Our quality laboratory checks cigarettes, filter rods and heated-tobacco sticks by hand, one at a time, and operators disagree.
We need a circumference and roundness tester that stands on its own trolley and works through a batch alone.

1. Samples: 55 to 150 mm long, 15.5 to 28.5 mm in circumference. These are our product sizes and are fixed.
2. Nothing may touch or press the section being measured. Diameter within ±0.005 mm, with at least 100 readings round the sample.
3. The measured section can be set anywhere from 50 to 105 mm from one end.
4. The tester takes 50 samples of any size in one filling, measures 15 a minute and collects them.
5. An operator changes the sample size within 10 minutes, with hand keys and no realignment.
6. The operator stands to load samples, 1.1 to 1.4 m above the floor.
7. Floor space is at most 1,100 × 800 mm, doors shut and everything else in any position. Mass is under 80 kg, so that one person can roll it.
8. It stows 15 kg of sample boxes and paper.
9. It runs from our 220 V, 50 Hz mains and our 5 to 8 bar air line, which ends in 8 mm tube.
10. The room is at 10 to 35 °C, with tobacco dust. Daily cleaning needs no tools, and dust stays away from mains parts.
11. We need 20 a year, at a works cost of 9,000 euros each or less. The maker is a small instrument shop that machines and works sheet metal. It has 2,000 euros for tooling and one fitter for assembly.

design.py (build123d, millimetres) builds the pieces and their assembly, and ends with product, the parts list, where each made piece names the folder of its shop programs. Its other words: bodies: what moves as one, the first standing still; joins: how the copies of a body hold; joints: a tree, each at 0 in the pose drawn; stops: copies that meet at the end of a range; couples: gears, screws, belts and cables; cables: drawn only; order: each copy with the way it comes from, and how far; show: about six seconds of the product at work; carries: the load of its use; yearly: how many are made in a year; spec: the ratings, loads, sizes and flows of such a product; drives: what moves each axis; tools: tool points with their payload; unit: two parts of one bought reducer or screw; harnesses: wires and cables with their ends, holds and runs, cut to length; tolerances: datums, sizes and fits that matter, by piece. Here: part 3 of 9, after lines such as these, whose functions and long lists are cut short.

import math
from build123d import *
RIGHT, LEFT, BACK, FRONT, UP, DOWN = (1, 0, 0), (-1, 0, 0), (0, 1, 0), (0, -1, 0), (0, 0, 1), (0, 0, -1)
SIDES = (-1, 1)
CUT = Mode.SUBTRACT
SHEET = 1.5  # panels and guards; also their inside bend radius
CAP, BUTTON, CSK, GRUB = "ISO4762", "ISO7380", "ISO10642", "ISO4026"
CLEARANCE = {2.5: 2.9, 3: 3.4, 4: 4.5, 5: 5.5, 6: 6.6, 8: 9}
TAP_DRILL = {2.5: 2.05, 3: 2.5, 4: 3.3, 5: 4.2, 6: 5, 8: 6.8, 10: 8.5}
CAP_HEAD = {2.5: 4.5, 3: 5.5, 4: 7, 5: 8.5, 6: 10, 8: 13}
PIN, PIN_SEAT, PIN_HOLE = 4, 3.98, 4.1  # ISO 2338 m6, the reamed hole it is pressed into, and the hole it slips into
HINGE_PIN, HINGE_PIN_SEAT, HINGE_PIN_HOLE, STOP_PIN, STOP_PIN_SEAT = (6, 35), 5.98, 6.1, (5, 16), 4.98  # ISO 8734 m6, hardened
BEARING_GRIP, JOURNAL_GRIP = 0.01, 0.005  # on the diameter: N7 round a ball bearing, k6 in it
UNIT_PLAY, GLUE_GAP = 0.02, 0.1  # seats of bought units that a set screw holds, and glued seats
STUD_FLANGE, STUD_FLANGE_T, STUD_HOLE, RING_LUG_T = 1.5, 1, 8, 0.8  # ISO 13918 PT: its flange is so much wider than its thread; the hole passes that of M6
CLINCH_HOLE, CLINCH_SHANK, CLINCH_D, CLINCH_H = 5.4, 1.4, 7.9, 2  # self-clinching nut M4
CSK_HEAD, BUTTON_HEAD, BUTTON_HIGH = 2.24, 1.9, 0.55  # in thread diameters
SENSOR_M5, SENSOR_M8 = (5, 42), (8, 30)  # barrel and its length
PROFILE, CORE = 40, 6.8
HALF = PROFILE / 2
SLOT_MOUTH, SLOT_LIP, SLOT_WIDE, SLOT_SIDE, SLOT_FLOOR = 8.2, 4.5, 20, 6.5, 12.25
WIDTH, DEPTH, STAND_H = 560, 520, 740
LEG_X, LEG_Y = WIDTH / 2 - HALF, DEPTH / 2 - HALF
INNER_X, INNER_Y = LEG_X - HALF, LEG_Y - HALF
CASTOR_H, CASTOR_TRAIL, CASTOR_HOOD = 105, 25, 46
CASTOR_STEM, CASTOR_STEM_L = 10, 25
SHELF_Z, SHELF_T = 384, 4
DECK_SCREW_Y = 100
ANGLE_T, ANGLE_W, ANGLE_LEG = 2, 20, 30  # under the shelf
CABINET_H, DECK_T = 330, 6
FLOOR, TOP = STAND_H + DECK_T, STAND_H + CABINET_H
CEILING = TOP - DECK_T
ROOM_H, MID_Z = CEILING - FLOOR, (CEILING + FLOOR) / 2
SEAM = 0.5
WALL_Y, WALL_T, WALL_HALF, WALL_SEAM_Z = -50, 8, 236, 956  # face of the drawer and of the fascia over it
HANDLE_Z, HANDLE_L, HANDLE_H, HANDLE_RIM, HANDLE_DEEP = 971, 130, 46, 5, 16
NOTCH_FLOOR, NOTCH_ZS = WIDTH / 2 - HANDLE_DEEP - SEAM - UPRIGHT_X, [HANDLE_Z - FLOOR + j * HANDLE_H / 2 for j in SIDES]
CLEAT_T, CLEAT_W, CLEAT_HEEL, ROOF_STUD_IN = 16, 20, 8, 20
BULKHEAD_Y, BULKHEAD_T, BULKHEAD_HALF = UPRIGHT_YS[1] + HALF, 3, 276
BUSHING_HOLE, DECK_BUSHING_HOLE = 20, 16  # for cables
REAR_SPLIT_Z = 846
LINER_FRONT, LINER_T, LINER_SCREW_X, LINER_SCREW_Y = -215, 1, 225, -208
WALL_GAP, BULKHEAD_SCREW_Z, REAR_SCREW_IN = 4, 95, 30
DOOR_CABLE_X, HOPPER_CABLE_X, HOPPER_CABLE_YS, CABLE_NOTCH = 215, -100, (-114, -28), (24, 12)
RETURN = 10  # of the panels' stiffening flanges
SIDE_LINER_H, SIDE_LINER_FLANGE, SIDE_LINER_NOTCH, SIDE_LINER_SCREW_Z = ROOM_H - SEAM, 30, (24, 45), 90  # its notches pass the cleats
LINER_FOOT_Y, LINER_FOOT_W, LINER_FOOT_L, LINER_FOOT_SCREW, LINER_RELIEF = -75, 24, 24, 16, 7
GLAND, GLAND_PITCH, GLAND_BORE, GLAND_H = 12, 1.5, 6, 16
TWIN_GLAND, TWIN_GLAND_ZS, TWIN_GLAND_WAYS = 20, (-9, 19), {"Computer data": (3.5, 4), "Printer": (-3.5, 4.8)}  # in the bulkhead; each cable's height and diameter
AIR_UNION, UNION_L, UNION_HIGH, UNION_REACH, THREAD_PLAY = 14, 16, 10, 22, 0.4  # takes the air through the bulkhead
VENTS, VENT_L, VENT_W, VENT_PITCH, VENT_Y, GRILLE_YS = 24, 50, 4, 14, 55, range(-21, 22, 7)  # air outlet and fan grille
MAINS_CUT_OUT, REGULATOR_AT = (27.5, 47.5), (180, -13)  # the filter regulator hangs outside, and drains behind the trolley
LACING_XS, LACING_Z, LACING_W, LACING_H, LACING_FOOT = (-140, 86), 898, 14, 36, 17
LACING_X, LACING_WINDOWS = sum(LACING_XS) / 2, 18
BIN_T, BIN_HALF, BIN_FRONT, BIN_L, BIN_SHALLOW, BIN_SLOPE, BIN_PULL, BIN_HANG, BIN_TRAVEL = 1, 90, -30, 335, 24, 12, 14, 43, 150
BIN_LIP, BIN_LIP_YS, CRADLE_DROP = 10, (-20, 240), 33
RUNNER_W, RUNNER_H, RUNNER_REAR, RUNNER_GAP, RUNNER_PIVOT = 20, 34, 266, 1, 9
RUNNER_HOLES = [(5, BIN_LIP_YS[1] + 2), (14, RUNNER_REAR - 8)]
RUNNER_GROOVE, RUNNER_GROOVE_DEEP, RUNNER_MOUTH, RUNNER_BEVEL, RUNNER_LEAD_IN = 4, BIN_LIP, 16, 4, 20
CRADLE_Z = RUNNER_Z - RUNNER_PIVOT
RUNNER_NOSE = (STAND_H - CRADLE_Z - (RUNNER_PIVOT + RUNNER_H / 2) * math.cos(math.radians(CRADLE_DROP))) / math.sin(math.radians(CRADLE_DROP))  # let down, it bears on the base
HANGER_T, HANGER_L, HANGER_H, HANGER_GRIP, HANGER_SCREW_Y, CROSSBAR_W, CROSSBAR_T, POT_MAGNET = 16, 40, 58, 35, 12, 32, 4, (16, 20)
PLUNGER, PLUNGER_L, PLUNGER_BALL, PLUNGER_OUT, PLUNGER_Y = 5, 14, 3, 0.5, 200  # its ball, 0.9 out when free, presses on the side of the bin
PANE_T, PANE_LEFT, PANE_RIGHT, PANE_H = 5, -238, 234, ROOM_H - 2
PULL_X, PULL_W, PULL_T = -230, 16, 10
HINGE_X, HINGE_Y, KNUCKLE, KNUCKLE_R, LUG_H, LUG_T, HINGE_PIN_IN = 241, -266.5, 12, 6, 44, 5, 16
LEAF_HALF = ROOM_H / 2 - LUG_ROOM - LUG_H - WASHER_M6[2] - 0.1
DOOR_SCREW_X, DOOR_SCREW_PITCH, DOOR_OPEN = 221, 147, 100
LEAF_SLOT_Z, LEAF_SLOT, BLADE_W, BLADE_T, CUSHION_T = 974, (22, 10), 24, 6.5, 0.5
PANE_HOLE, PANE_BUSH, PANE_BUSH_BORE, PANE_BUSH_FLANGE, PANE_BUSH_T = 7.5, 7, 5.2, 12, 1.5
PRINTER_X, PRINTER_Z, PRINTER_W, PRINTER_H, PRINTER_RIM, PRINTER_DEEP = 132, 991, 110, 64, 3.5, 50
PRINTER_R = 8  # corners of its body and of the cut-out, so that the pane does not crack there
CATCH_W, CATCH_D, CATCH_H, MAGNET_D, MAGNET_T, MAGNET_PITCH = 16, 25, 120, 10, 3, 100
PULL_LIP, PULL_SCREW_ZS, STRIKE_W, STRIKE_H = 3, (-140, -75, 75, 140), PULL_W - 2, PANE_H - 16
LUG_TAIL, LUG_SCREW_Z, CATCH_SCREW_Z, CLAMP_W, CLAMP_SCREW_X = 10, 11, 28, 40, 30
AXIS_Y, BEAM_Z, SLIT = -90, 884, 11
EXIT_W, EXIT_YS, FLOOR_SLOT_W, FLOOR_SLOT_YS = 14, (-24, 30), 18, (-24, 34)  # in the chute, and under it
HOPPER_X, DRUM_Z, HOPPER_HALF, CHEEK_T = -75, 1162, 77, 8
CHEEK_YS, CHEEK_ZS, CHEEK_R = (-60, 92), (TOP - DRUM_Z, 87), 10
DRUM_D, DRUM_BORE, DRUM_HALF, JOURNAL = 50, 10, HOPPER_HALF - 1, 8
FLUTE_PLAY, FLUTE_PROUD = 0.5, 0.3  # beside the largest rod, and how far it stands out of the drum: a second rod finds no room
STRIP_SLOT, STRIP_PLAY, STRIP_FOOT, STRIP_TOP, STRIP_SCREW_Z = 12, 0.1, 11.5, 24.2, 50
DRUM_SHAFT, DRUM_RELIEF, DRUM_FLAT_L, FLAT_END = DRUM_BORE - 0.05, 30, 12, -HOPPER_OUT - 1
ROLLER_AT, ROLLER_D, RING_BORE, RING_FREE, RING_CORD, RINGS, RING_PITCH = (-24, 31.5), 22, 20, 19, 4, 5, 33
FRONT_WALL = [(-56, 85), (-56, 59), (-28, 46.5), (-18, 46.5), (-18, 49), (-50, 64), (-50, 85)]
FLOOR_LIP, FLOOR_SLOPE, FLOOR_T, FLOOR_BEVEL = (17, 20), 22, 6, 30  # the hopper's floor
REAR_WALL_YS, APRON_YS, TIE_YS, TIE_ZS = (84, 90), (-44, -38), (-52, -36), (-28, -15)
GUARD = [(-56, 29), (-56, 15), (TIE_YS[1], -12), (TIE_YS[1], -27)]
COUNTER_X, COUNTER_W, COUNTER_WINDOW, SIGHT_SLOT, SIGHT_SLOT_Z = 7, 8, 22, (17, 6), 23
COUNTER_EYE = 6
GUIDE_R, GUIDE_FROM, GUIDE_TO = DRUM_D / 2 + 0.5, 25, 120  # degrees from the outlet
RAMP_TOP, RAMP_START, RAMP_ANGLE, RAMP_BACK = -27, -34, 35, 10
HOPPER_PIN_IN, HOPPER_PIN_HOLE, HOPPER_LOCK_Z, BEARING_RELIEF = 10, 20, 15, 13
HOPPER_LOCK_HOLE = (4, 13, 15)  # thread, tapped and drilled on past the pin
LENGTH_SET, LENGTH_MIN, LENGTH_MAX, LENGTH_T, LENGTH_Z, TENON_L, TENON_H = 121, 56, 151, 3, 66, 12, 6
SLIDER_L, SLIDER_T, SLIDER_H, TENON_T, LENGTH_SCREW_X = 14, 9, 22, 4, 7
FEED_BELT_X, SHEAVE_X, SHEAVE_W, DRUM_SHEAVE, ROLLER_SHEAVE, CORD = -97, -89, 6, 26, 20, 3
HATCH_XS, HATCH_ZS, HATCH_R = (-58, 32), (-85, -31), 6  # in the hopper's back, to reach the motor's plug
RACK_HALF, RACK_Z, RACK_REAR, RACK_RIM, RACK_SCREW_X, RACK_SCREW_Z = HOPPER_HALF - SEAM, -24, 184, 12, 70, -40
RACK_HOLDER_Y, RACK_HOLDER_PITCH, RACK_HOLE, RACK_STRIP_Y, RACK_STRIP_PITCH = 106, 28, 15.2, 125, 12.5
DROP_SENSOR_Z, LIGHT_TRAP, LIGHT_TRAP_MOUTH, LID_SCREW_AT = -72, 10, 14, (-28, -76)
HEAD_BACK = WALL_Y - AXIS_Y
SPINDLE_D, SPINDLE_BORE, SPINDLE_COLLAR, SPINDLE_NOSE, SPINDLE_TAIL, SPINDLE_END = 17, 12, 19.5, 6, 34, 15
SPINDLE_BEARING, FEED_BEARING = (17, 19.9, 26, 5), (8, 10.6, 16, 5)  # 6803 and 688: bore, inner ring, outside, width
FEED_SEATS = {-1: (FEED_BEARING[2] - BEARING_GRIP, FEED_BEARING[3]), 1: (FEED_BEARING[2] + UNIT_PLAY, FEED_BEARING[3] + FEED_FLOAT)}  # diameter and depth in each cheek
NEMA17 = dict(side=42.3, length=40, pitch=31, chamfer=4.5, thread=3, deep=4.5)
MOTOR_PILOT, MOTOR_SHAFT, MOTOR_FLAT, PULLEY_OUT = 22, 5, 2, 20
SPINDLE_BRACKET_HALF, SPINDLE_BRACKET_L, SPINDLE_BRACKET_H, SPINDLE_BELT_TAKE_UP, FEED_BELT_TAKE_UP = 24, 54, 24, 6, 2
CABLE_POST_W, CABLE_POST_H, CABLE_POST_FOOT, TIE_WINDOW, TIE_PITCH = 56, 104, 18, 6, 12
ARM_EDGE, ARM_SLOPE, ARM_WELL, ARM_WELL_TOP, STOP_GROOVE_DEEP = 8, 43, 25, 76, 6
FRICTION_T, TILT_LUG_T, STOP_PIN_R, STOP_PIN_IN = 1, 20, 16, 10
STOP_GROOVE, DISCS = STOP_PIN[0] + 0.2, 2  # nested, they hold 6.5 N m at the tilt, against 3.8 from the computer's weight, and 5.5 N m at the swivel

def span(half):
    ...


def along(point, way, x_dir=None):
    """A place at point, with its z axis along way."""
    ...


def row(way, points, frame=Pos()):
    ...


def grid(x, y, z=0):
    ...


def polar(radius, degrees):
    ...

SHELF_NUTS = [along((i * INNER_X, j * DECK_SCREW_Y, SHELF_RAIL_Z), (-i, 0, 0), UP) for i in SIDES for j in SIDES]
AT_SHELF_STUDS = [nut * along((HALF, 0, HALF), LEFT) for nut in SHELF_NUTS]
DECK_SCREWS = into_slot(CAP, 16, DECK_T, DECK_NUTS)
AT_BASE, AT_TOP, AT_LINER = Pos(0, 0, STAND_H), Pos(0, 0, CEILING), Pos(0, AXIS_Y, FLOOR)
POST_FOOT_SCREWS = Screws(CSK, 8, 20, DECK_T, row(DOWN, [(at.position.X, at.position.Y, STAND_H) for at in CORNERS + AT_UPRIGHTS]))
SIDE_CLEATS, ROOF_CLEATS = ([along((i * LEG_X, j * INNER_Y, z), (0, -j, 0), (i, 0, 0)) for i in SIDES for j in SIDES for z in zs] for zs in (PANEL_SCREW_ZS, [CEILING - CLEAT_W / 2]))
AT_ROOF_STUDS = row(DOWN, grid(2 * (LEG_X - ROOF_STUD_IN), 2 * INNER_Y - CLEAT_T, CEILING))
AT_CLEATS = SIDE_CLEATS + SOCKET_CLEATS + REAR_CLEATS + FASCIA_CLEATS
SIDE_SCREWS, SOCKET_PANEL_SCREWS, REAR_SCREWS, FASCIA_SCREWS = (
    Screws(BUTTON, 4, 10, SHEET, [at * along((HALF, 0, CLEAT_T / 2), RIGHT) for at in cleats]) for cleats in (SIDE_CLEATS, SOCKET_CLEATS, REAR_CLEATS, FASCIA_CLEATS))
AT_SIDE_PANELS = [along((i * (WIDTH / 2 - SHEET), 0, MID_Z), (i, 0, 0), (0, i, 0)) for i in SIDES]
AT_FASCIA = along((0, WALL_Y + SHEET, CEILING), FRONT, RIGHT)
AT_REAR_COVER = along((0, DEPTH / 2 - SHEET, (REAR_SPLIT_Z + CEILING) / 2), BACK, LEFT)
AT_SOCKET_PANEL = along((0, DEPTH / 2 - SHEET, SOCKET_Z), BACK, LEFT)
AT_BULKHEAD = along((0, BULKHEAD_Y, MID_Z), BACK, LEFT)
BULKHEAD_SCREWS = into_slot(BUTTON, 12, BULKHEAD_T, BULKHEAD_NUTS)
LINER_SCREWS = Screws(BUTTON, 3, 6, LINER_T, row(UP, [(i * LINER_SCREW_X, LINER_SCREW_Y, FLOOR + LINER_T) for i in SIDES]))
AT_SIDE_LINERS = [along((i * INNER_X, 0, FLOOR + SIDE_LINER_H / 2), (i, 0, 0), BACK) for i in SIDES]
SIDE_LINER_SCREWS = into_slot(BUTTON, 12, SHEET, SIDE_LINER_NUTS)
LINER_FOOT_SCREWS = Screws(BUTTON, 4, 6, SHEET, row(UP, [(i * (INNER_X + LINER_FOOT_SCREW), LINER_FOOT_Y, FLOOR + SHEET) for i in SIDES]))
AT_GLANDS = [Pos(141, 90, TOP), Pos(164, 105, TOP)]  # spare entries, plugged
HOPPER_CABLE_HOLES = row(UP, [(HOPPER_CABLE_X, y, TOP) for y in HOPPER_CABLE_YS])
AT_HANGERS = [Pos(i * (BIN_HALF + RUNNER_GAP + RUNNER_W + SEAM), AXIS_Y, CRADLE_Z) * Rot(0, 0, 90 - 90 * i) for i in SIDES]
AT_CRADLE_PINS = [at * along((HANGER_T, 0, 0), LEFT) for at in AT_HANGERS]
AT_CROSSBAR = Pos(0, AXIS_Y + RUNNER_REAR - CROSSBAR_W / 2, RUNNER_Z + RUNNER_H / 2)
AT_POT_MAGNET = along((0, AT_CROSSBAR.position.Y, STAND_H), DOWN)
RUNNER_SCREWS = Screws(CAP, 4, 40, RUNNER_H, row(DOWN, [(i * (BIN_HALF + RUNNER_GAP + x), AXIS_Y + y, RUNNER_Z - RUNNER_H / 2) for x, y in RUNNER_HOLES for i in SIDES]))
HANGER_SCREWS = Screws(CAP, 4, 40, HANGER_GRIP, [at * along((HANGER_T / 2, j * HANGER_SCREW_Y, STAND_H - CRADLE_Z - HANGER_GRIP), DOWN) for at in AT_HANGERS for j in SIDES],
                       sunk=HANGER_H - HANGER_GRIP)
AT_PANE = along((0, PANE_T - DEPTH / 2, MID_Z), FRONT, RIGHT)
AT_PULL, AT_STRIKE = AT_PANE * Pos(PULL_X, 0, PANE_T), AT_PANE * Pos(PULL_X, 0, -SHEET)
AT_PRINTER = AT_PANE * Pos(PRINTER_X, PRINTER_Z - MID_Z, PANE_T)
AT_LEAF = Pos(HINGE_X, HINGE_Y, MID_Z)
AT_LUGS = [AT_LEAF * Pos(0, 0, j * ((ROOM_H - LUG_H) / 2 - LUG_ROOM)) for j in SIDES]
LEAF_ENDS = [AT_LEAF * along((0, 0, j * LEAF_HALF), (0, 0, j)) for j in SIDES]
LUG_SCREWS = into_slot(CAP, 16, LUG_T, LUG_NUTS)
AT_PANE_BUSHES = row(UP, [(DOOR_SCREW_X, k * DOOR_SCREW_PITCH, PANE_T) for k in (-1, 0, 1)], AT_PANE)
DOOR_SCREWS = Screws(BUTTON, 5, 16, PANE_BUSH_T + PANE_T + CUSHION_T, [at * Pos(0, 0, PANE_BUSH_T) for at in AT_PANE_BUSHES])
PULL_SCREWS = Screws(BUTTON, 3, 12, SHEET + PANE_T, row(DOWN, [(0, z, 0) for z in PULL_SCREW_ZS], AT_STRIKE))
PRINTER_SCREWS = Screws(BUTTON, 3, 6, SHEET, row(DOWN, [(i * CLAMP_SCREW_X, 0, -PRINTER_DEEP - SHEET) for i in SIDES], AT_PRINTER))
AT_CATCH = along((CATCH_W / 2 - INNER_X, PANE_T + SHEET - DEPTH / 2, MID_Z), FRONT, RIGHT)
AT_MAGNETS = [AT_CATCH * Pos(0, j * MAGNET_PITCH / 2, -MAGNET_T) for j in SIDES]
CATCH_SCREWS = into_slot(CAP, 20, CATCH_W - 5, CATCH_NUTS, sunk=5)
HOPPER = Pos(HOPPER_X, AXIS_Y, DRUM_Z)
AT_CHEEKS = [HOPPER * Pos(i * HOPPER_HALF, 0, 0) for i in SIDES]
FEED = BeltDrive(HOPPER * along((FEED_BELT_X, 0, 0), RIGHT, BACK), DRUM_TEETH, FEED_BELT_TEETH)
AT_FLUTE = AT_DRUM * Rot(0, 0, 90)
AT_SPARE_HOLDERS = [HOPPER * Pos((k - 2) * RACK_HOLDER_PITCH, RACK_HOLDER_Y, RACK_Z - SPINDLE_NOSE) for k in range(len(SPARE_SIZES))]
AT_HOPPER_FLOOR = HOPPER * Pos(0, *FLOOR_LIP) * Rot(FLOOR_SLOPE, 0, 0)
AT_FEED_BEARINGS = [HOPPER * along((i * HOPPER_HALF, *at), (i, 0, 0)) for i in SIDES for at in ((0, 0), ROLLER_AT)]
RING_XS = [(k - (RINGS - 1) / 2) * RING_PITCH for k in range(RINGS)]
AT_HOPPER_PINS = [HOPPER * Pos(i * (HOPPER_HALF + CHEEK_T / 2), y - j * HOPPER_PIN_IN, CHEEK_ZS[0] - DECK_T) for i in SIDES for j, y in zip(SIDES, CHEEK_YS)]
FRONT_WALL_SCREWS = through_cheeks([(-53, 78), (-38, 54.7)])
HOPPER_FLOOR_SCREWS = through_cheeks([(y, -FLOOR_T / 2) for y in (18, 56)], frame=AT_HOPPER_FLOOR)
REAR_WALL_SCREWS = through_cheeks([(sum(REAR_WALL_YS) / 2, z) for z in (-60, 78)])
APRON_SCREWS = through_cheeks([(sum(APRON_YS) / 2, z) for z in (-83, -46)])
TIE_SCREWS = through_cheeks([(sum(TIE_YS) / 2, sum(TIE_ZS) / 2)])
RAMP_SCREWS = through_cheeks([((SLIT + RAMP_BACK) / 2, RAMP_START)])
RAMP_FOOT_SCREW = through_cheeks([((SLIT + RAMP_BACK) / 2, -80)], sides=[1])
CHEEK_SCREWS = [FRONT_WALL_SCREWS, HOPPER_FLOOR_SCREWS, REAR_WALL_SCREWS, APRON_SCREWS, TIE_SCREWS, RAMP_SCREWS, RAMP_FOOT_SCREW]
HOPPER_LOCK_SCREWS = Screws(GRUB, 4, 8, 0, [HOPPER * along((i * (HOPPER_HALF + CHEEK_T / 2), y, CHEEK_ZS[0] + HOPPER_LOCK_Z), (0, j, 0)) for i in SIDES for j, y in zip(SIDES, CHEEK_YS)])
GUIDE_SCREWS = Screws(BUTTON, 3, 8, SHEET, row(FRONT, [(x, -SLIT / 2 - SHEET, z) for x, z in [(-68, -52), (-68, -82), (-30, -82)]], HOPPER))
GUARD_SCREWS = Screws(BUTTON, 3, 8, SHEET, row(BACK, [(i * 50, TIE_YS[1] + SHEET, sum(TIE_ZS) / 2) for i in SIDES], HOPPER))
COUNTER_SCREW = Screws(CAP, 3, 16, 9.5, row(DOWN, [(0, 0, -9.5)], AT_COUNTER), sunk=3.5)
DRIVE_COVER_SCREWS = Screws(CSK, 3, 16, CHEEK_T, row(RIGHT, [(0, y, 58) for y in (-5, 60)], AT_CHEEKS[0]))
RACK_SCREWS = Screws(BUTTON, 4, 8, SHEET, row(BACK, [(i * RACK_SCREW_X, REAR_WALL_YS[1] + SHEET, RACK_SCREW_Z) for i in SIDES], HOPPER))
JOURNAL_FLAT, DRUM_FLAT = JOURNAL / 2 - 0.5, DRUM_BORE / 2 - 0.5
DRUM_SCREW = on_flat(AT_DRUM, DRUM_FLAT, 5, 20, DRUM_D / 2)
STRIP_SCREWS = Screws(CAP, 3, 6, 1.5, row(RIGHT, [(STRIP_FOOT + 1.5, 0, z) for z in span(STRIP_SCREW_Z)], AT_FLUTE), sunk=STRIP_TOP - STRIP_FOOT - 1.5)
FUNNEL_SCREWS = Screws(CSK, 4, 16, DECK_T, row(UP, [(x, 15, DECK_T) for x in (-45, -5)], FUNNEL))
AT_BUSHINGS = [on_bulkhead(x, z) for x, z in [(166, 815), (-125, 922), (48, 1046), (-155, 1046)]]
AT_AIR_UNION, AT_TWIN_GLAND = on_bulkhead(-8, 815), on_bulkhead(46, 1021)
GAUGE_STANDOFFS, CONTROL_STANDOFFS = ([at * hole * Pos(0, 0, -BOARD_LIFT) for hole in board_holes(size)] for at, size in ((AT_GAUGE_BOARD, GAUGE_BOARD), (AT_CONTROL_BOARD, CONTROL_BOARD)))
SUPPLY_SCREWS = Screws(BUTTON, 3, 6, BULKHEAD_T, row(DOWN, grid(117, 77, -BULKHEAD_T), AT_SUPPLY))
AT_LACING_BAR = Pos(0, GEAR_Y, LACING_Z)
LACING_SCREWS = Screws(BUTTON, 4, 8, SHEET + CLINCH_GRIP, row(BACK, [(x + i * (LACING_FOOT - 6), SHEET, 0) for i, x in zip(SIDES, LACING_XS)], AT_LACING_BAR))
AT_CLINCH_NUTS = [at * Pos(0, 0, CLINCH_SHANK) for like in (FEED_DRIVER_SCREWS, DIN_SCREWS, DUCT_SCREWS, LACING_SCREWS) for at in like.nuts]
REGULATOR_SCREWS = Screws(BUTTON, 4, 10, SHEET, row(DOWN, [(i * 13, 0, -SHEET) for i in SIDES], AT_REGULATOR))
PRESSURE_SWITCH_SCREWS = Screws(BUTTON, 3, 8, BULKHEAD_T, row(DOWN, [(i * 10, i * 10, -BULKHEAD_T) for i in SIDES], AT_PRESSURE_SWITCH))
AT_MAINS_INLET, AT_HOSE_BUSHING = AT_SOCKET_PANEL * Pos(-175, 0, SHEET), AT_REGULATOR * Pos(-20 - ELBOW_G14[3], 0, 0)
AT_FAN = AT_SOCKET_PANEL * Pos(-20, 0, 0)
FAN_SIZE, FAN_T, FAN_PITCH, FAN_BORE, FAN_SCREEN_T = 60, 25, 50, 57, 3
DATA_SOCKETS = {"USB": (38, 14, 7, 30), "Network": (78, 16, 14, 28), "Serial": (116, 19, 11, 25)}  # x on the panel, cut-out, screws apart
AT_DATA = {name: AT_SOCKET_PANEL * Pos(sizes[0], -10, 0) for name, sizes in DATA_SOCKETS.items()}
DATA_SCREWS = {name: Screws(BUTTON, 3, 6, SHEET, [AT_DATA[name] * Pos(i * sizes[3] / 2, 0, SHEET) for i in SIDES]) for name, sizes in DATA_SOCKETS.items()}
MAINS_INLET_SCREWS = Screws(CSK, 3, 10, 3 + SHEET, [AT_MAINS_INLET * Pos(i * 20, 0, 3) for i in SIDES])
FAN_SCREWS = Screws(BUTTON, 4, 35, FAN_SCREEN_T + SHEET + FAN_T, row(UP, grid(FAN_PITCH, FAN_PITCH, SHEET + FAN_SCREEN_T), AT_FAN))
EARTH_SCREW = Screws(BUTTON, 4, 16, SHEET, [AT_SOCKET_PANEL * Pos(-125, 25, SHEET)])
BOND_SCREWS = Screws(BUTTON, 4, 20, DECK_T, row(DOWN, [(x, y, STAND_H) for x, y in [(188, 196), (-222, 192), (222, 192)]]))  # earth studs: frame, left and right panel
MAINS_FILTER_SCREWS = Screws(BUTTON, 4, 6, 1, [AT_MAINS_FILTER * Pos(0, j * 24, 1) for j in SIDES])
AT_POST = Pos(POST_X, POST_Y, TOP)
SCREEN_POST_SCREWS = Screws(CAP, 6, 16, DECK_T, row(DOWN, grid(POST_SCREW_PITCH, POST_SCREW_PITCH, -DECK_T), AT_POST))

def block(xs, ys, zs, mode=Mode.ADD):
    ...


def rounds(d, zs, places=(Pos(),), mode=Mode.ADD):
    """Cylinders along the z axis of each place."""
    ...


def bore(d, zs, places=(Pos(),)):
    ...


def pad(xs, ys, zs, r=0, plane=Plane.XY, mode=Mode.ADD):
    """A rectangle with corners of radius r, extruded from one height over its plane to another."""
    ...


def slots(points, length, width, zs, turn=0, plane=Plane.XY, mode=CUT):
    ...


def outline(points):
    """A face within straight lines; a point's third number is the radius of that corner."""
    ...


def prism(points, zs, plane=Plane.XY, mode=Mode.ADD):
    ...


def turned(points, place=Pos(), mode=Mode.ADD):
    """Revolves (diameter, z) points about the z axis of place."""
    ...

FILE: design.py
def folded(points, zs, plane=Plane.XY, t=SHEET):
    """Bent sheet that lies left of a line through points. Bends have an inside radius of t, or the point's third number."""
    line = [Vector(p[0], p[1]) for p in points]
    ways = [(b - a).normalized() for a, b in zip(line, line[1:])]
    near, far = [], []
    for point, here, come, go in zip(points, line, ways[:1] + ways, ways + ways[-1:]):
        there = here + Vector(-come.Y - go.Y, come.X + go.X) * (t / (1 + come.dot(go)))
        turn, r = come.cross(go).Z, point[2] if len(point) == 3 else t
        radii = () if abs(turn) < 1e-6 else (r + t, r) if turn > 0 else (r, r + t)
        near.append((here.X, here.Y, *radii[:1]))
        far.append((there.X, there.Y, *radii[1:]))
    prism(near + far[::-1], zs, plane)


def hexagon(flats, zs, mode=Mode.ADD, sides=6):
    with BuildSketch(Plane.XY.offset(zs[0])) as sketch:
        RegularPolygon(flats / 2, sides, major_radius=False, rotation=180 / sides)
    extrude(sketch.sketch, zs[1] - zs[0], mode=mode)


def seen_from(at, places):
    """Places of the product, in the coordinates of the piece that stands at at."""
    return [at.inverse() * place for place in places]


def clear(at, *sets):
    """Clearance holes, with their countersinks or counterbores."""
    for screws in sets:
        places, d = seen_from(at, screws.places), screws.d
        bore(CLEARANCE[d], (-screws.grip, 0), places)
        if screws.kind == CSK:
            deep = (CSK_HEAD - 1) * d / 2
            with Locations(*[place * Pos(0, 0, -deep / 2) for place in places]):
                Cone(d / 2, CSK_HEAD * d / 2, deep, mode=CUT)
        if screws.sunk:
            bore(CAP_HEAD[d] + 0.5, (0, screws.sunk), places)


def tap(at, *sets):
    """Tapped holes, each with its tap drill running on below the thread."""
    for screws in sets:
        tapped(screws.d, screws.tapped, screws.drilled, [place * Pos(0, 0, -screws.grip) for place in seen_from(at, screws.places)])


def tap_through(at, thickness, *sets):
    for screws in sets:
        bore(screws.d, (-screws.grip - thickness, -screws.grip), seen_from(at, screws.places))


def tapped(d, deep, drilled, places):
    bore(d, (-deep, 0), places)
    if drilled > deep:
        bore(TAP_DRILL[d], (-drilled, 0), places)


def motor_seat(zs, centre=(0, 0), slide=0, turn=0, plane=Plane.XY):
    """NEMA 17 mount; slotted by slide where the motor tightens a belt."""
    holes = [(centre[0] + x, centre[1] + y) for x, y, _ in grid(NEMA17["pitch"], NEMA17["pitch"])]
    for points, d in (([centre], MOTOR_PILOT + 0.2), (holes, CLEARANCE[3])):
        if slide:
            slots(points, d + slide, d, zs, turn, plane)
        else:
            bore(d, zs, [plane.location * Pos(*point) for point in points])


def stop_groove(place, angles):
    """The arc in which a stop pin runs from one angle to the other."""
    with BuildSketch(Plane(place)) as groove:
        SlotArc(Edge.make_three_point_arc(*(polar(STOP_PIN_R, a) for a in (angles[0], sum(angles) / 2, angles[1]))), STOP_GROOVE)
    extrude(groove.sketch, STOP_GROOVE_DEEP, dir=Plane(place).z_dir, mode=CUT)


def t_slot(turn):
    """Slot I8 in the face that looks along +y, turned about the core."""
    side = [(SLOT_MOUTH / 2, 0), (SLOT_MOUTH / 2, SLOT_LIP), (SLOT_WIDE / 2, SLOT_LIP), (SLOT_WIDE / 2, SLOT_SIDE), (SLOT_WIDE / 2 + SLOT_SIDE - SLOT_FLOOR, SLOT_FLOOR)]
    return Rot(0, 0, turn) * outline([(x, HALF - deep) for x, deep in side] + [(-x, HALF - deep) for x, deep in side[::-1]])


def square_section():
    """Profile 40 x 40 with three slots; the face toward -y is closed."""
    with BuildSketch() as section:
        RectangleRounded(PROFILE, PROFILE, 1.5)
        add([t_slot(turn) for turn in (-90, 0, 90)], mode=CUT)
        add(outline([(-10, -17.5), (10, -17.5), (10, -13.5), (4, -7.5), (-4, -7.5), (-10, -13.5)]), mode=CUT)
        Circle(CORE / 2, mode=CUT)
        with GridLocations(30, 30, 2, 2):
            Rectangle(6, 6, mode=CUT)
    return section.sketch


def rail_profile():
    """The same profile lying down, with its closed face toward the outside."""
    return Rot(0, 0, -90) * square_section()


def round_section():
    """Quarter-round profile 40 with slots toward -x and -y."""
    with BuildSketch() as section:
        with Locations((-HALF, -HALF)):
            Circle(PROFILE)
        Rectangle(PROFILE, PROFILE, mode=Mode.INTERSECT)
        add([t_slot(turn) for turn in (90, 180)], mode=CUT)
        Circle(CORE / 2, mode=CUT)
        with Locations((-15, -15)):
            Rectangle(6, 6, mode=CUT)
        with Locations((11.5, -7), (-7, 11.5)):
            Circle(3.5, mode=CUT)
    return section.sketch


# Trolley
def make_leg():
    with BuildPart() as leg:
        extrude(round_section(), STAND_H - CASTOR_H)
        bore(CASTOR_STEM, (0, CASTOR_STEM_L + 3))  # M10 for the castor
        bore(TAP_DRILL[CASTOR_STEM], (0, CASTOR_STEM_L + 9))
    return leg.part


def rail(half):
    with BuildPart() as bar:
        extrude(Plane.YZ * rail_profile(), half, both=True)
    return bar.part


def make_cross_rail():
    return rail(INNER_X)


def make_side_rail():
    return rail(INNER_Y)


def make_shelf():
    with BuildPart() as shelf:
        with BuildSketch():
            Rectangle(WIDTH, DEPTH)
            with GridLocations(2 * LEG_X, 2 * LEG_Y, 2, 2):
                Rectangle(PROFILE + 2 * SEAM, PROFILE + 2 * SEAM, mode=CUT)
        extrude(amount=SHELF_T)
    return shelf.part


def make_shelf_angle():
    with BuildPart() as angle:
        folded([(HALF - ANGLE_LEG, 0), (HALF, 0), (HALF, ANGLE_LEG)], span(ANGLE_W / 2), Plane.XZ, ANGLE_T)
        bore(CLEARANCE[5], (0, ANGLE_T))
        bore(STUD_HOLE, (0, ANGLE_T), seen_from(SHELF_NUTS[0], AT_SHELF_STUDS[:1]))
    return angle.part


# Cabinet
def make_base_plate():
    with BuildPart() as plate:
        pad(span(WIDTH / 2), span(DEPTH / 2), (0, DECK_T), PROFILE)
        pad(span(FLOOR_SLOT_W / 2), [AXIS_Y + y for y in FLOOR_SLOT_YS], (0, DECK_T), 5, mode=CUT)  # rods fall through to the bin
        clear(AT_BASE, POST_FOOT_SCREWS, DECK_SCREWS, BOND_SCREWS)
        tap_through(AT_BASE, DECK_T, HANGER_SCREWS, LINER_SCREWS, LINER_FOOT_SCREWS, MAINS_FILTER_SCREWS)
        bore(4, (-DECK_T, 0), seen_from(AT_BASE, [AT_POT_MAGNET]))  # M4
    return plate.part


def make_top_plate():
    with BuildPart() as plate:
        pad(span(WIDTH / 2), span(DEPTH / 2), (0, DECK_T), PROFILE)
        pad((HOPPER_X + 4, SLIT / 2), (AXIS_Y - SLIT / 2, AXIS_Y + SLIT / 2), (0, DECK_T), 1, mode=CUT)  # from the ramp to the funnel
        clear(AT_TOP, FUNNEL_SCREWS, SCREEN_POST_SCREWS)
        bore(PIN_SEAT, (0, DECK_T), seen_from(AT_TOP, AT_HOPPER_PINS))
        bore(GLAND, (-DECK_T, 0), seen_from(AT_TOP, AT_GLANDS))  # M12 x 1.5
        bore(DECK_BUSHING_HOLE, (-DECK_T, 0), seen_from(AT_TOP, HOPPER_CABLE_HOLES))
        bore(BUSHING_HOLE, (-DECK_T, 0), seen_from(AT_TOP, [AT_POST]))
    return plate.part


def make_corner_post():
    with BuildPart() as post:
        extrude(round_section(), ROOM_H)
        bore(8, (0, POST_FOOT_SCREWS.tapped))
    return post.part


def upright(side):
    with BuildPart() as post:
        extrude(square_section(), ROOM_H)
        bore(8, (0, POST_FOOT_SCREWS.tapped))
        if side:  # notch for the cup of the side handle
            block((side * NOTCH_FLOOR, side * HALF), span(HALF), NOTCH_ZS, CUT)
    return post.part


def make_left_upright():
    return upright(-1)


def make_right_upright():
    return upright(1)


def make_rear_upright():
    return upright(0)


def make_panel_cleat():
    with BuildPart() as cleat:
        block((-CLEAT_HEEL, HALF - SHEET), span(CLEAT_W / 2), (0, CLEAT_T))
        bore(CLEARANCE[5], (0, CLEAT_T))
        tap(AT_CLEATS[0], SIDE_SCREWS)
    return cleat.part


def make_roof_cleat():  # ties a corner post to a stud under the top plate
    with BuildPart() as cleat:
        block((-ROOF_STUD_IN - CLEAT_HEEL, CLEAT_HEEL), span(CLEAT_W / 2), (0, CLEAT_T))
        bore(CLEARANCE[5], (0, CLEAT_T))
        bore(STUD_HOLE, (0, CLEAT_W), seen_from(ROOF_CLEATS[0], AT_ROOF_STUDS[:1]))
    return cleat.part


def make_side_panel():
    with BuildPart() as panel:
        with BuildSketch():
            Rectangle(2 * (INNER_Y - SEAM), ROOM_H - 2 * SEAM)
            with Locations((0, HANDLE_Z - MID_Z)):
                RectangleRounded(HANDLE_L - 2 * HANDLE_RIM + 0.4, HANDLE_H - 2 * HANDLE_RIM + 0.4, 2, mode=CUT)
        extrude(amount=SHEET)
        clear(AT_SIDE_PANELS[0], SIDE_SCREWS)
    return panel.part


def make_fascia():
    foot = WALL_SEAM_Z + WALL_GAP / 2 - CEILING
    with BuildPart() as panel:
        folded([(-SEAM, SHEET), (foot, SHEET), (foot, SHEET - RETURN)], span(WALL_HALF), Plane.YZ)
        clear(AT_FASCIA, FASCIA_SCREWS)
        bore(SENSOR_M8[0] + 4, (0, SHEET), [Pos(0, DROP_SENSOR_Z)])  # the drop sensor's cable
        slots([(x, 0) for x in span(DOOR_CABLE_X)], *CABLE_NOTCH, (0, SHEET), 90)  # cables of interlock, counter and printer
    return panel.part


def make_floor_liner():
    with BuildPart() as liner:
        pad(span(WALL_HALF), (LINER_FRONT - AXIS_Y, HEAD_BACK), (0, LINER_T), 2)
        pad(span(FLOOR_SLOT_W / 2), FLOOR_SLOT_YS, (0, LINER_T), 5, mode=CUT)
        clear(AT_LINER, LINER_SCREWS)
    return liner.part

def make_side_liner():  # the measuring room's side wall; it fits either side
    front, rear, half, bend = -INNER_Y, WALL_Y - SEAM, SIDE_LINER_H / 2, 2 * SHEET
    notch, foot = front + SIDE_LINER_NOTCH[0], [LINER_FOOT_Y + j * LINER_FOOT_W / 2 for j in SIDES]
    with BuildPart() as liner:
        folded([(notch, 0), (rear, 0), (rear, RETURN)], span(half - SEAM), Plane.XZ)
        folded([(front, SIDE_LINER_FLANGE), (front, 0), (notch, 0)], span(half - SIDE_LINER_NOTCH[1]), Plane.XZ)
        for j in SIDES:  # bend reliefs beside the feet; the wider one passes the head of the base plate's screw
            pad((-DECK_SCREW_Y - LINER_RELIEF, foot[1] + bend), (j * (half - LINER_RELIEF), j * (half + SHEET)), (0, SHEET), 1, mode=CUT)
        folded([(-half, LINER_FOOT_L), (-half, 0), (half, 0), (half, LINER_FOOT_L)], foot, Plane.YZ)
        fillet(liner.edges().filter_by(Axis.Z).filter_by_position(Axis.X, notch - SEAM, notch + SEAM), bend)
        bore(CLEARANCE[LINER_FOOT_SCREWS.d], span(half), [along((LINER_FOOT_Y, 0, LINER_FOOT_SCREW), BACK)])
        clear(AT_SIDE_LINERS[0], SIDE_LINER_SCREWS)
    return liner.part


def make_bulkhead():
    with BuildPart() as plate:
        pad(span(BULKHEAD_HALF), span(ROOM_H / 2 - SEAM), (0, BULKHEAD_T), 2)
        clear(AT_BULKHEAD, BULKHEAD_SCREWS, SUPPLY_SCREWS, PRESSURE_SWITCH_SCREWS)
        bore(CLINCH_HOLE, (-BULKHEAD_T, 0), seen_from(AT_BULKHEAD, AT_CLINCH_NUTS))
        bore(3, (-BULKHEAD_T, 0), seen_from(AT_BULKHEAD, CONTROL_STANDOFFS))
        bore(BUSHING_HOLE, (-BULKHEAD_T, 0), seen_from(AT_BULKHEAD, AT_BUSHINGS))
        for d, at in ((AIR_UNION, AT_AIR_UNION), (TWIN_GLAND, AT_TWIN_GLAND)):
            bore(d + THREAD_PLAY, (-BULKHEAD_T, 0), seen_from(AT_BULKHEAD, [at]))
    return plate.part


def make_lacing_bar():  # the control board's leads are tied across it; the mains pass under it
    left, right = LACING_XS
    with BuildPart() as bar:
        folded([(left - LACING_FOOT, 0), (left, 0), (left, LACING_H), (right, LACING_H), (right, 0), (right + LACING_FOOT, 0)], span(LACING_W / 2))
        with BuildSketch(Plane.XZ.offset(-LACING_H)), Locations((LACING_X, 0)), GridLocations(TIE_PITCH, 1, LACING_WINDOWS, 1):
            RectangleRounded(TIE_WINDOW, TIE_WINDOW, 1)
        extrude(amount=-SHEET, mode=CUT)
        clear(AT_LACING_BAR, LACING_SCREWS)
    return bar.part


def rear_panel(high):
    """Sheet between the rear posts, with its upper and lower edges turned in."""
    half = high / 2 - SEAM
    folded([(half, SHEET - RETURN), (half, SHEET), (-half, SHEET), (-half, SHEET - RETURN)], span(INNER_X - SEAM), Plane.YZ)


def make_rear_cover():
    with BuildPart() as cover:
        rear_panel(CEILING - REAR_SPLIT_Z)
        with BuildSketch(), Locations((0, VENT_Y)), GridLocations(VENT_PITCH, 1, VENTS, 1):
            SlotOverall(VENT_L, VENT_W, rotation=90)  # air outlet
        extrude(amount=SHEET, mode=CUT)
        clear(AT_REAR_COVER, REAR_SCREWS)
    return cover.part


def make_socket_panel():  # plated, not painted, so that the earth stud and the sockets' shells bear on metal
    inlet, fan, air, data = (place.position for place in seen_from(AT_SOCKET_PANEL, [AT_MAINS_INLET, AT_FAN, AT_HOSE_BUSHING, AT_DATA["USB"]]))
    with BuildPart() as panel:
        rear_panel(REAR_SPLIT_Z - FLOOR)
        with BuildSketch():
            with Locations((inlet.X, inlet.Y)):
                RectangleRounded(*MAINS_CUT_OUT, 2)  # IEC 60320 C14 with fuse and switch
            with Locations((air.X, air.Y)):
                Circle(DECK_BUSHING_HOLE / 2)
            for x, width, height, _ in DATA_SOCKETS.values():
                with Locations((x, data.Y)):
                    RectangleRounded(width, height, 1)
            for y in GRILLE_YS:
                with Locations((fan.X, y)):
                    SlotOverall(2 * round(math.sqrt((FAN_BORE / 2 - 1) ** 2 - y**2)), VENT_W)
        extrude(amount=SHEET, mode=CUT)
        clear(AT_SOCKET_PANEL, SOCKET_PANEL_SCREWS, MAINS_INLET_SCREWS, REGULATOR_SCREWS, FAN_SCREWS, EARTH_SCREW, *DATA_SCREWS.values())
    return panel.part


def make_bin():
    floor = Pos(0, BIN_FRONT, -BIN_SHALLOW) * Rot(-BIN_SLOPE, 0, 0)
    lengthwise, across, bend = Plane(floor * Plane.YZ.location), Plane(floor * Plane.XZ.location), 3 * BIN_T
    front, rear = (BIN_SHALLOW - bend + y * math.tan(math.radians(BIN_SLOPE)) for y in (0, BIN_L))
    lip = [(BIN_HALF, -2 * bend), (BIN_HALF, 0), (BIN_HALF + BIN_LIP, 0)]
    with BuildPart() as box:
        folded([(-BIN_PULL, front - BIN_PULL / 2), (-BIN_PULL, front), (0, front), (0, 0), (BIN_L, 0), (BIN_L, rear)], span(BIN_HALF - 2 * BIN_T), lengthwise, BIN_T)
        folded([(-BIN_HALF, 2 * bend), (-BIN_HALF, 0), (BIN_HALF, 0), (BIN_HALF, 2 * bend)], (bend - BIN_L, -bend), across, BIN_T)
        for i in SIDES:  # the sides run on to close the corners
            prism([(0, bend), (BIN_L, bend), (BIN_L, rear), (0, front)], (i * BIN_HALF, i * (BIN_HALF - BIN_T)), lengthwise)
            folded([(i * x, z) for x, z in lip[::i]], [-y for y in BIN_LIP_YS], Plane.XZ, BIN_T)
    return box.part


def make_bin_runner():  # turned over, it fits the other side; one screw crosses the groove and stops the bin
    nose, throat = -RUNNER_NOSE, RUNNER_LEAD_IN - RUNNER_NOSE
    flank = [(nose, RUNNER_MOUTH / 2), (throat, RUNNER_GROOVE / 2), (RUNNER_REAR, RUNNER_GROOVE / 2)]
    with BuildPart() as runner:
        prism([(0, throat), (RUNNER_BEVEL, nose), (RUNNER_W, nose), (RUNNER_W, RUNNER_REAR), (0, RUNNER_REAR)], span(RUNNER_H / 2))
        prism(flank + [(y, -z) for y, z in flank[::-1]], (0, RUNNER_GROOVE_DEEP), Plane.YZ, CUT)
        bore(CLEARANCE[RUNNER_SCREWS.d], span(RUNNER_H / 2), [Pos(*point) for point in RUNNER_HOLES])
        for d, y in ((HINGE_PIN_HOLE, 0), (PLUNGER, PLUNGER_Y)):  # pivot, and M5
            bore(d, (0, RUNNER_W), row(RIGHT, [(0, y, z) for z in span(RUNNER_PIVOT)]))
    return runner.part


def make_cradle_hanger():
    top = STAND_H - CRADLE_Z
    with BuildPart() as hanger:
        block((0, HANGER_T), span(HANGER_L / 2), (top - HANGER_H, top))
        bore(HINGE_PIN_SEAT, (0, HANGER_T), seen_from(AT_HANGERS[0], AT_CRADLE_PINS[:1]))
        clear(AT_HANGERS[0], HANGER_SCREWS)
    return hanger.part


def make_cradle_crossbar():  # joins the runners; a magnet holds it up while the trolley is moved
    with BuildPart() as bar:
        pad(span(BIN_HALF + RUNNER_GAP + RUNNER_W), span(CROSSBAR_W / 2), (0, CROSSBAR_T), 2)
        tap_through(AT_CROSSBAR, CROSSBAR_T, RUNNER_SCREWS)
    return bar.part


# Door
def make_door_pane():
    with BuildPart() as pane:
        pad((PANE_LEFT, PANE_RIGHT), span(PANE_H / 2), (0, PANE_T), 1)
        with BuildSketch(), Locations((PRINTER_X, PRINTER_Z - MID_Z)):
            RectangleRounded(PRINTER_W - 2 * PRINTER_RIM + 0.6, PRINTER_H - 2 * PRINTER_RIM + 0.6, PRINTER_R)
        extrude(amount=PANE_T, mode=CUT)
        bore(PANE_HOLE, (-PANE_T - CUSHION_T, 0), seen_from(AT_PANE, AT_PANE_BUSHES))
        bore(PULL_SCREWS.d + 1, (-PULL_SCREWS.grip, 0), seen_from(AT_PANE, PULL_SCREWS.places))  # room for the acrylic to grow
    return pane.part


def make_door_pull():
    with BuildPart() as pull:
        block(span(PULL_W / 2), span(PANE_H / 2), (0, PULL_T))
        block((PULL_W / 2 - PULL_LIP, PULL_W / 2), span(PANE_H / 2), (PULL_LIP, PULL_T), CUT)
        chamfer(pull.edges().filter_by(Axis.Y).group_by(Axis.Z)[-1], 1)
        tap(AT_PULL, PULL_SCREWS)
    return pull.part


def make_door_strike():
    with BuildPart() as strike:
        pad(span(STRIKE_W / 2), span(STRIKE_H / 2), (0, SHEET), 2)
        clear(AT_STRIKE, PULL_SCREWS)
    return strike.part


def knuckle(web, back, half):
    """A hinge's knuckle about the z axis, with a web that lies between two x and runs back to that y."""
    prism([(web[0], -KNUCKLE / 2), (KNUCKLE / 2, -KNUCKLE / 2), (KNUCKLE / 2, KNUCKLE / 2, KNUCKLE_R), (web[1], KNUCKLE / 2), (web[1], back), (web[0], back)], span(half))


def make_hinge_leaf():
    edge, back = PANE_RIGHT - HINGE_X, PANE_T + CUSHION_T - DEPTH / 2 - HINGE_Y
    blade, behind = [(-2, LEAF_HALF), (edge - SEAM, LEAF_HALF, 3.2), (edge - SEAM, PANE_H / 2), (edge - BLADE_W, PANE_H / 2)], (-back - BLADE_T, -back)
    with BuildPart() as leaf:
        knuckle((edge + SEAM, -2), back + BLADE_T, LEAF_HALF)  # its flat side lies on the post when the door is open
        prism(blade + [(x, -z, *r) for x, z, *r in blade[::-1]], behind, Plane.XZ)
        bore(HINGE_PIN_SEAT, (-HINGE_PIN_IN, 0), seen_from(AT_LEAF, LEAF_ENDS))
        slots([(DOOR_SCREW_X - HINGE_X, LEAF_SLOT_Z - MID_Z)], *LEAF_SLOT, behind, 90, Plane.XZ)
        tap_through(AT_LEAF, BLADE_T, DOOR_SCREWS)
    return leaf.part


def make_pane_cushion():  # keeps the acrylic off the hinge's blade
    with BuildPart() as strip:
        pad((PANE_RIGHT - BLADE_W, PANE_RIGHT - SEAM), span(PANE_H / 2), (-CUSHION_T, 0), 1)
        slots([(DOOR_SCREW_X, LEAF_SLOT_Z - MID_Z)], *LEAF_SLOT, (-CUSHION_T, 0), 90)
        bore(PANE_HOLE, (-PANE_T - CUSHION_T, 0), seen_from(AT_PANE, AT_PANE_BUSHES))
    return strip.part


def make_pane_bush():
    with BuildPart() as bush:
        rounds(PANE_BUSH_FLANGE, (0, PANE_BUSH_T))
        rounds(PANE_BUSH, (-PANE_T - CUSHION_T, 0))
        bore(PANE_BUSH_BORE, (-PANE_T - CUSHION_T, PANE_BUSH_T))
    return bush.part


def make_hinge_lug():
    face = INNER_X - HINGE_X
    with BuildPart() as lug:
        knuckle((face - LUG_T, face), LUG_TAIL - LEG_Y - HINGE_Y, LUG_H / 2)
        bore(HINGE_PIN_HOLE, span(LUG_H / 2))
        clear(AT_LUGS[0], LUG_SCREWS)
    return lug.part


def make_printer_clamp():
    x, back = PRINTER_W / 2 + 0.5, -PRINTER_DEEP - SHEET
    with BuildPart() as clamp:
        folded([(-x, -PANE_T), (-x, back), (x, back), (x, -PANE_T)], span(CLAMP_W / 2), Plane.XZ)
        clear(AT_PRINTER, PRINTER_SCREWS)
    return clamp.part


def make_catch_bar():
    with BuildPart() as bar:
        block(span(CATCH_W / 2), span(CATCH_H / 2), (-CATCH_D, 0))
        bore(MAGNET_D + GLUE_GAP, (0, MAGNET_T), seen_from(AT_CATCH, AT_MAGNETS))
        bore(8, (-CATCH_D, 0))  # M8 x 1 for the interlock
        clear(AT_CATCH, CATCH_SCREWS)
    return bar.part


# Hopper
def cheek(side):
    at, thick = AT_CHEEKS[side > 0], (0, side * CHEEK_T)
    (front, rear), (foot, top) = CHEEK_YS, CHEEK_ZS
    with BuildPart() as plate:
        prism([(front, foot), (rear, foot), (rear, top, 2), (front, top, CHEEK_R)], thick, Plane.YZ)
        seats = seen_from(at, AT_FEED_BEARINGS)
        bore(FEED_SEATS[side][0], (0, FEED_SEATS[side][1]), seats)  # bearing 688
        bore(BEARING_RELIEF, (0, CHEEK_T), seats)
        bore(PIN_HOLE, (DECK_T, DECK_T + HOPPER_PIN_HOLE), seen_from(at, AT_HOPPER_PINS))
        tapped(*HOPPER_LOCK_HOLE, seen_from(at, HOPPER_LOCK_SCREWS.places))
        clear(at, *CHEEK_SCREWS)
        if side < 0:
            clear(at, DRIVE_COVER_SCREWS)
            motor_seat(thick, (round(FEED.centres, 1), 0), FEED_BELT_TAKE_UP, plane=Plane.YZ)
    return plate.part


def make_left_cheek():
    return cheek(-1)


def make_right_cheek():
    return cheek(1)


def make_hopper_front():
    with BuildPart() as wall:
        prism(FRONT_WALL, span(HOPPER_HALF), Plane.YZ)
        tap(HOPPER, FRONT_WALL_SCREWS)
    return wall.part


def make_hopper_floor():
    run, bevel = (REAR_WALL_YS[0] - FLOOR_LIP[0]) / math.cos(math.radians(FLOOR_SLOPE)), FLOOR_T * math.tan(math.radians(FLOOR_BEVEL))
    with BuildPart() as floor:
        prism([(0, 0), (run, 0), (run - bevel, -FLOOR_T), (bevel, -FLOOR_T)], span(HOPPER_HALF), Plane.YZ)
        tap(AT_HOPPER_FLOOR, HOPPER_FLOOR_SCREWS)
    return floor.part


def make_hopper_back():
    middle = HOPPER_HALF - (LENGTH_MIN + LENGTH_MAX) / 2 + LENGTH_SCREW_X
    with BuildPart() as wall:
        block(span(HOPPER_HALF), REAR_WALL_YS, (CHEEK_ZS[0], CHEEK_ZS[1] + 1))
        slots([(middle, LENGTH_Z)], LENGTH_MAX - LENGTH_MIN + TENON_L, TENON_H, [-y for y in REAR_WALL_YS], plane=Plane.XZ)
        pad(HATCH_XS, HATCH_ZS, [-y for y in REAR_WALL_YS], HATCH_R, Plane.XZ, CUT)
        tap(HOPPER, REAR_WALL_SCREWS)
        tap_through(HOPPER, REAR_WALL_YS[1] - REAR_WALL_YS[0], RACK_SCREWS)
    return wall.part


def make_size_rack():  # shuts the hatch in the hopper's back, and keeps the holders and strips for the other sizes of rod
    back, rim, bend = REAR_WALL_YS[1], RACK_Z + RACK_RIM, 2 * SHEET
    left, right = span(RACK_HALF)
    with BuildPart() as rack:
        folded([(RACK_REAR, rim), (RACK_REAR, RACK_Z), (back, RACK_Z), (back, CHEEK_ZS[0] + 2)], (left, right), Plane.YZ)
        folded([(right + bend, rim), (right + bend, RACK_Z), (left - bend, RACK_Z), (left - bend, rim)], (bend - RACK_REAR, STRIP_SLOT / 2 - RACK_STRIP_Y), Plane.XZ)
        bore(RACK_HOLE, (0, SPINDLE_NOSE), seen_from(HOPPER, AT_SPARE_HOLDERS))
        clear(HOPPER, RACK_SCREWS)
    return rack.part


def make_hopper_apron():
    with BuildPart() as apron:
        block(span(HOPPER_HALF), APRON_YS, (CHEEK_ZS[0], TIE_ZS[0]))
        tap(HOPPER, APRON_SCREWS)
    return apron.part


def make_tie_bar():
    with BuildPart() as bar:
        block(span(HOPPER_HALF), TIE_YS, TIE_ZS)
        chamfer(bar.edges().filter_by(Axis.X).group_by(Axis.Y)[0], 2)
        tap(HOPPER, TIE_SCREWS, GUARD_SCREWS)
        clear(HOPPER, COUNTER_SCREW)
    return bar.part


def make_drum_guard():
    upper, lower = Vector(GUARD[1]), Vector(GUARD[2])
    slope = (upper - lower).normalized()
    end, across = lower + slope * COUNTER_WINDOW, Vector(slope.Y, -slope.X) * 4
    window = [(TIE_YS[1] - 4, TIE_ZS[1] - 1), (TIE_YS[1] + 6, TIE_ZS[1] - 1), tuple(end + across)[:2], tuple(end - across)[:2]]
    with BuildPart() as guard:
        folded(GUARD, span(HOPPER_HALF - SEAM), Plane.YZ)
        slots([(x, SIGHT_SLOT_Z) for x in RING_XS], *SIGHT_SLOT, [y - GUARD[0][0] for y in span(2 * SHEET)], plane=Plane.XZ)  # sight slots
        prism(window, (COUNTER_X - COUNTER_W / 2 - SEAM, COUNTER_X + COUNTER_W / 2 + SEAM), Plane.YZ, CUT)
        clear(HOPPER, GUARD_SCREWS)
    return guard.part


def make_curved_guide():  # keeps the rod in its flute, then closes the ramp's slit
    start, wrap = math.radians(GUIDE_FROM), GUIDE_TO - GUIDE_FROM
    lip = (SLIT / 2 * math.sin(start) - GUIDE_R) / math.cos(start)
    corner = polar(GUIDE_R / math.cos(math.radians(wrap / 2)), 270 - GUIDE_FROM - wrap / 2)
    tip = Vector(polar(GUIDE_R, 270 - GUIDE_TO)) + Vector(polar(3, 180 - GUIDE_TO))
    with BuildPart() as guide:
        folded([(-SLIT / 2, CHEEK_ZS[0] + SEAM), (-SLIT / 2, lip), (*corner, GUIDE_R), (tip.X, tip.Y)], span(HOPPER_HALF - SEAM), Plane.YZ)
        bore(COUNTER_EYE, (0, DRUM_D), [along((COUNTER_X, 0, 0), FRONT)])  # the counter sees the flute pass here, once a turn; rods too short to reach it are counted by the drop sensor
        clear(HOPPER, GUIDE_SCREWS)
    return guide.part


def make_turning_ramp():  # the rod lands on its left end and slides off nose first
    foot = CHEEK_ZS[0]
    toe = -HOPPER_HALF + (RAMP_START - foot - 1) / math.tan(math.radians(RAMP_ANGLE))
    with BuildPart() as ramp:
        block(span(HOPPER_HALF), (SLIT / 2, SLIT / 2 + RAMP_BACK), (foot, RAMP_TOP))
        prism([(-HOPPER_HALF, foot), (toe, foot), (toe, foot + 1), (-HOPPER_HALF, RAMP_START)], span(SLIT / 2), Plane.XZ)
        tap(HOPPER, RAMP_SCREWS, RAMP_FOOT_SCREW, GUIDE_SCREWS)
    return ramp.part


def make_feed_drum():
    with BuildPart() as drum:
        rounds(DRUM_D, span(DRUM_HALF))
        bore(DRUM_BORE, span(DRUM_HALF))
        bore(DRUM_BORE + 1, (DRUM_RELIEF, DRUM_HALF))  # relieved beyond the reamer's reach
        block((STRIP_FOOT, DRUM_D), span(STRIP_SLOT / 2), span(DRUM_HALF), CUT)
        tap(AT_FLUTE, DRUM_SCREW, STRIP_SCREWS)
    return drum.part


def make_flute_strip(size):  # lies in the drum's slot and takes a single rod of up to that diameter
    with BuildPart() as strip:
        block((STRIP_FOOT, STRIP_TOP), span((STRIP_SLOT - STRIP_PLAY) / 2), span(DRUM_HALF))
        block((DRUM_D / 2 + FLUTE_PROUD - size, STRIP_TOP), span((size + FLUTE_PLAY) / 2), span(DRUM_HALF), CUT)
        clear(AT_FLUTE, STRIP_SCREWS)
    return strip.part


def feed_shaft(d, tail):
    """A shaft between the cheeks, with a seat for each bearing and a tail with a flat for its wheels."""
    end, seat, slip = HOPPER_HALF + FEED_BEARING[3], JOURNAL + JOURNAL_GRIP, JOURNAL - 0.03
    turned([(0, tail), (slip - 1, tail), (slip, tail + 0.5), (slip, -end - 0.5), (seat, -end), (seat, -HOPPER_HALF), (d, -HOPPER_HALF),
            (d, HOPPER_HALF), (seat, HOPPER_HALF), (seat, end - 0.5), (seat - 1, end), (0, end)])
    block((JOURNAL_FLAT, JOURNAL), span(JOURNAL), (tail, FLAT_END), CUT)


def make_drum_shaft():
    with BuildPart() as shaft:
        feed_shaft(DRUM_SHAFT, FEED_BELT_X - 11)
        block((DRUM_FLAT, DRUM_BORE), span(DRUM_BORE), span(DRUM_FLAT_L / 2), CUT)
    return shaft.part


def make_reject_roller():  # turns against the drum and sweeps back all rods but the one in the flute
    with BuildPart() as roller:
        feed_shaft(DRUM_BORE, SHEAVE_X - SHEAVE_W / 2)
        rounds(ROLLER_D, span(DRUM_HALF))
        bore(ROLLER_D, span(RING_CORD / 2), [Pos(0, 0, x) for x in RING_XS])
        rounds(RING_BORE, span(DRUM_HALF))
    return roller.part
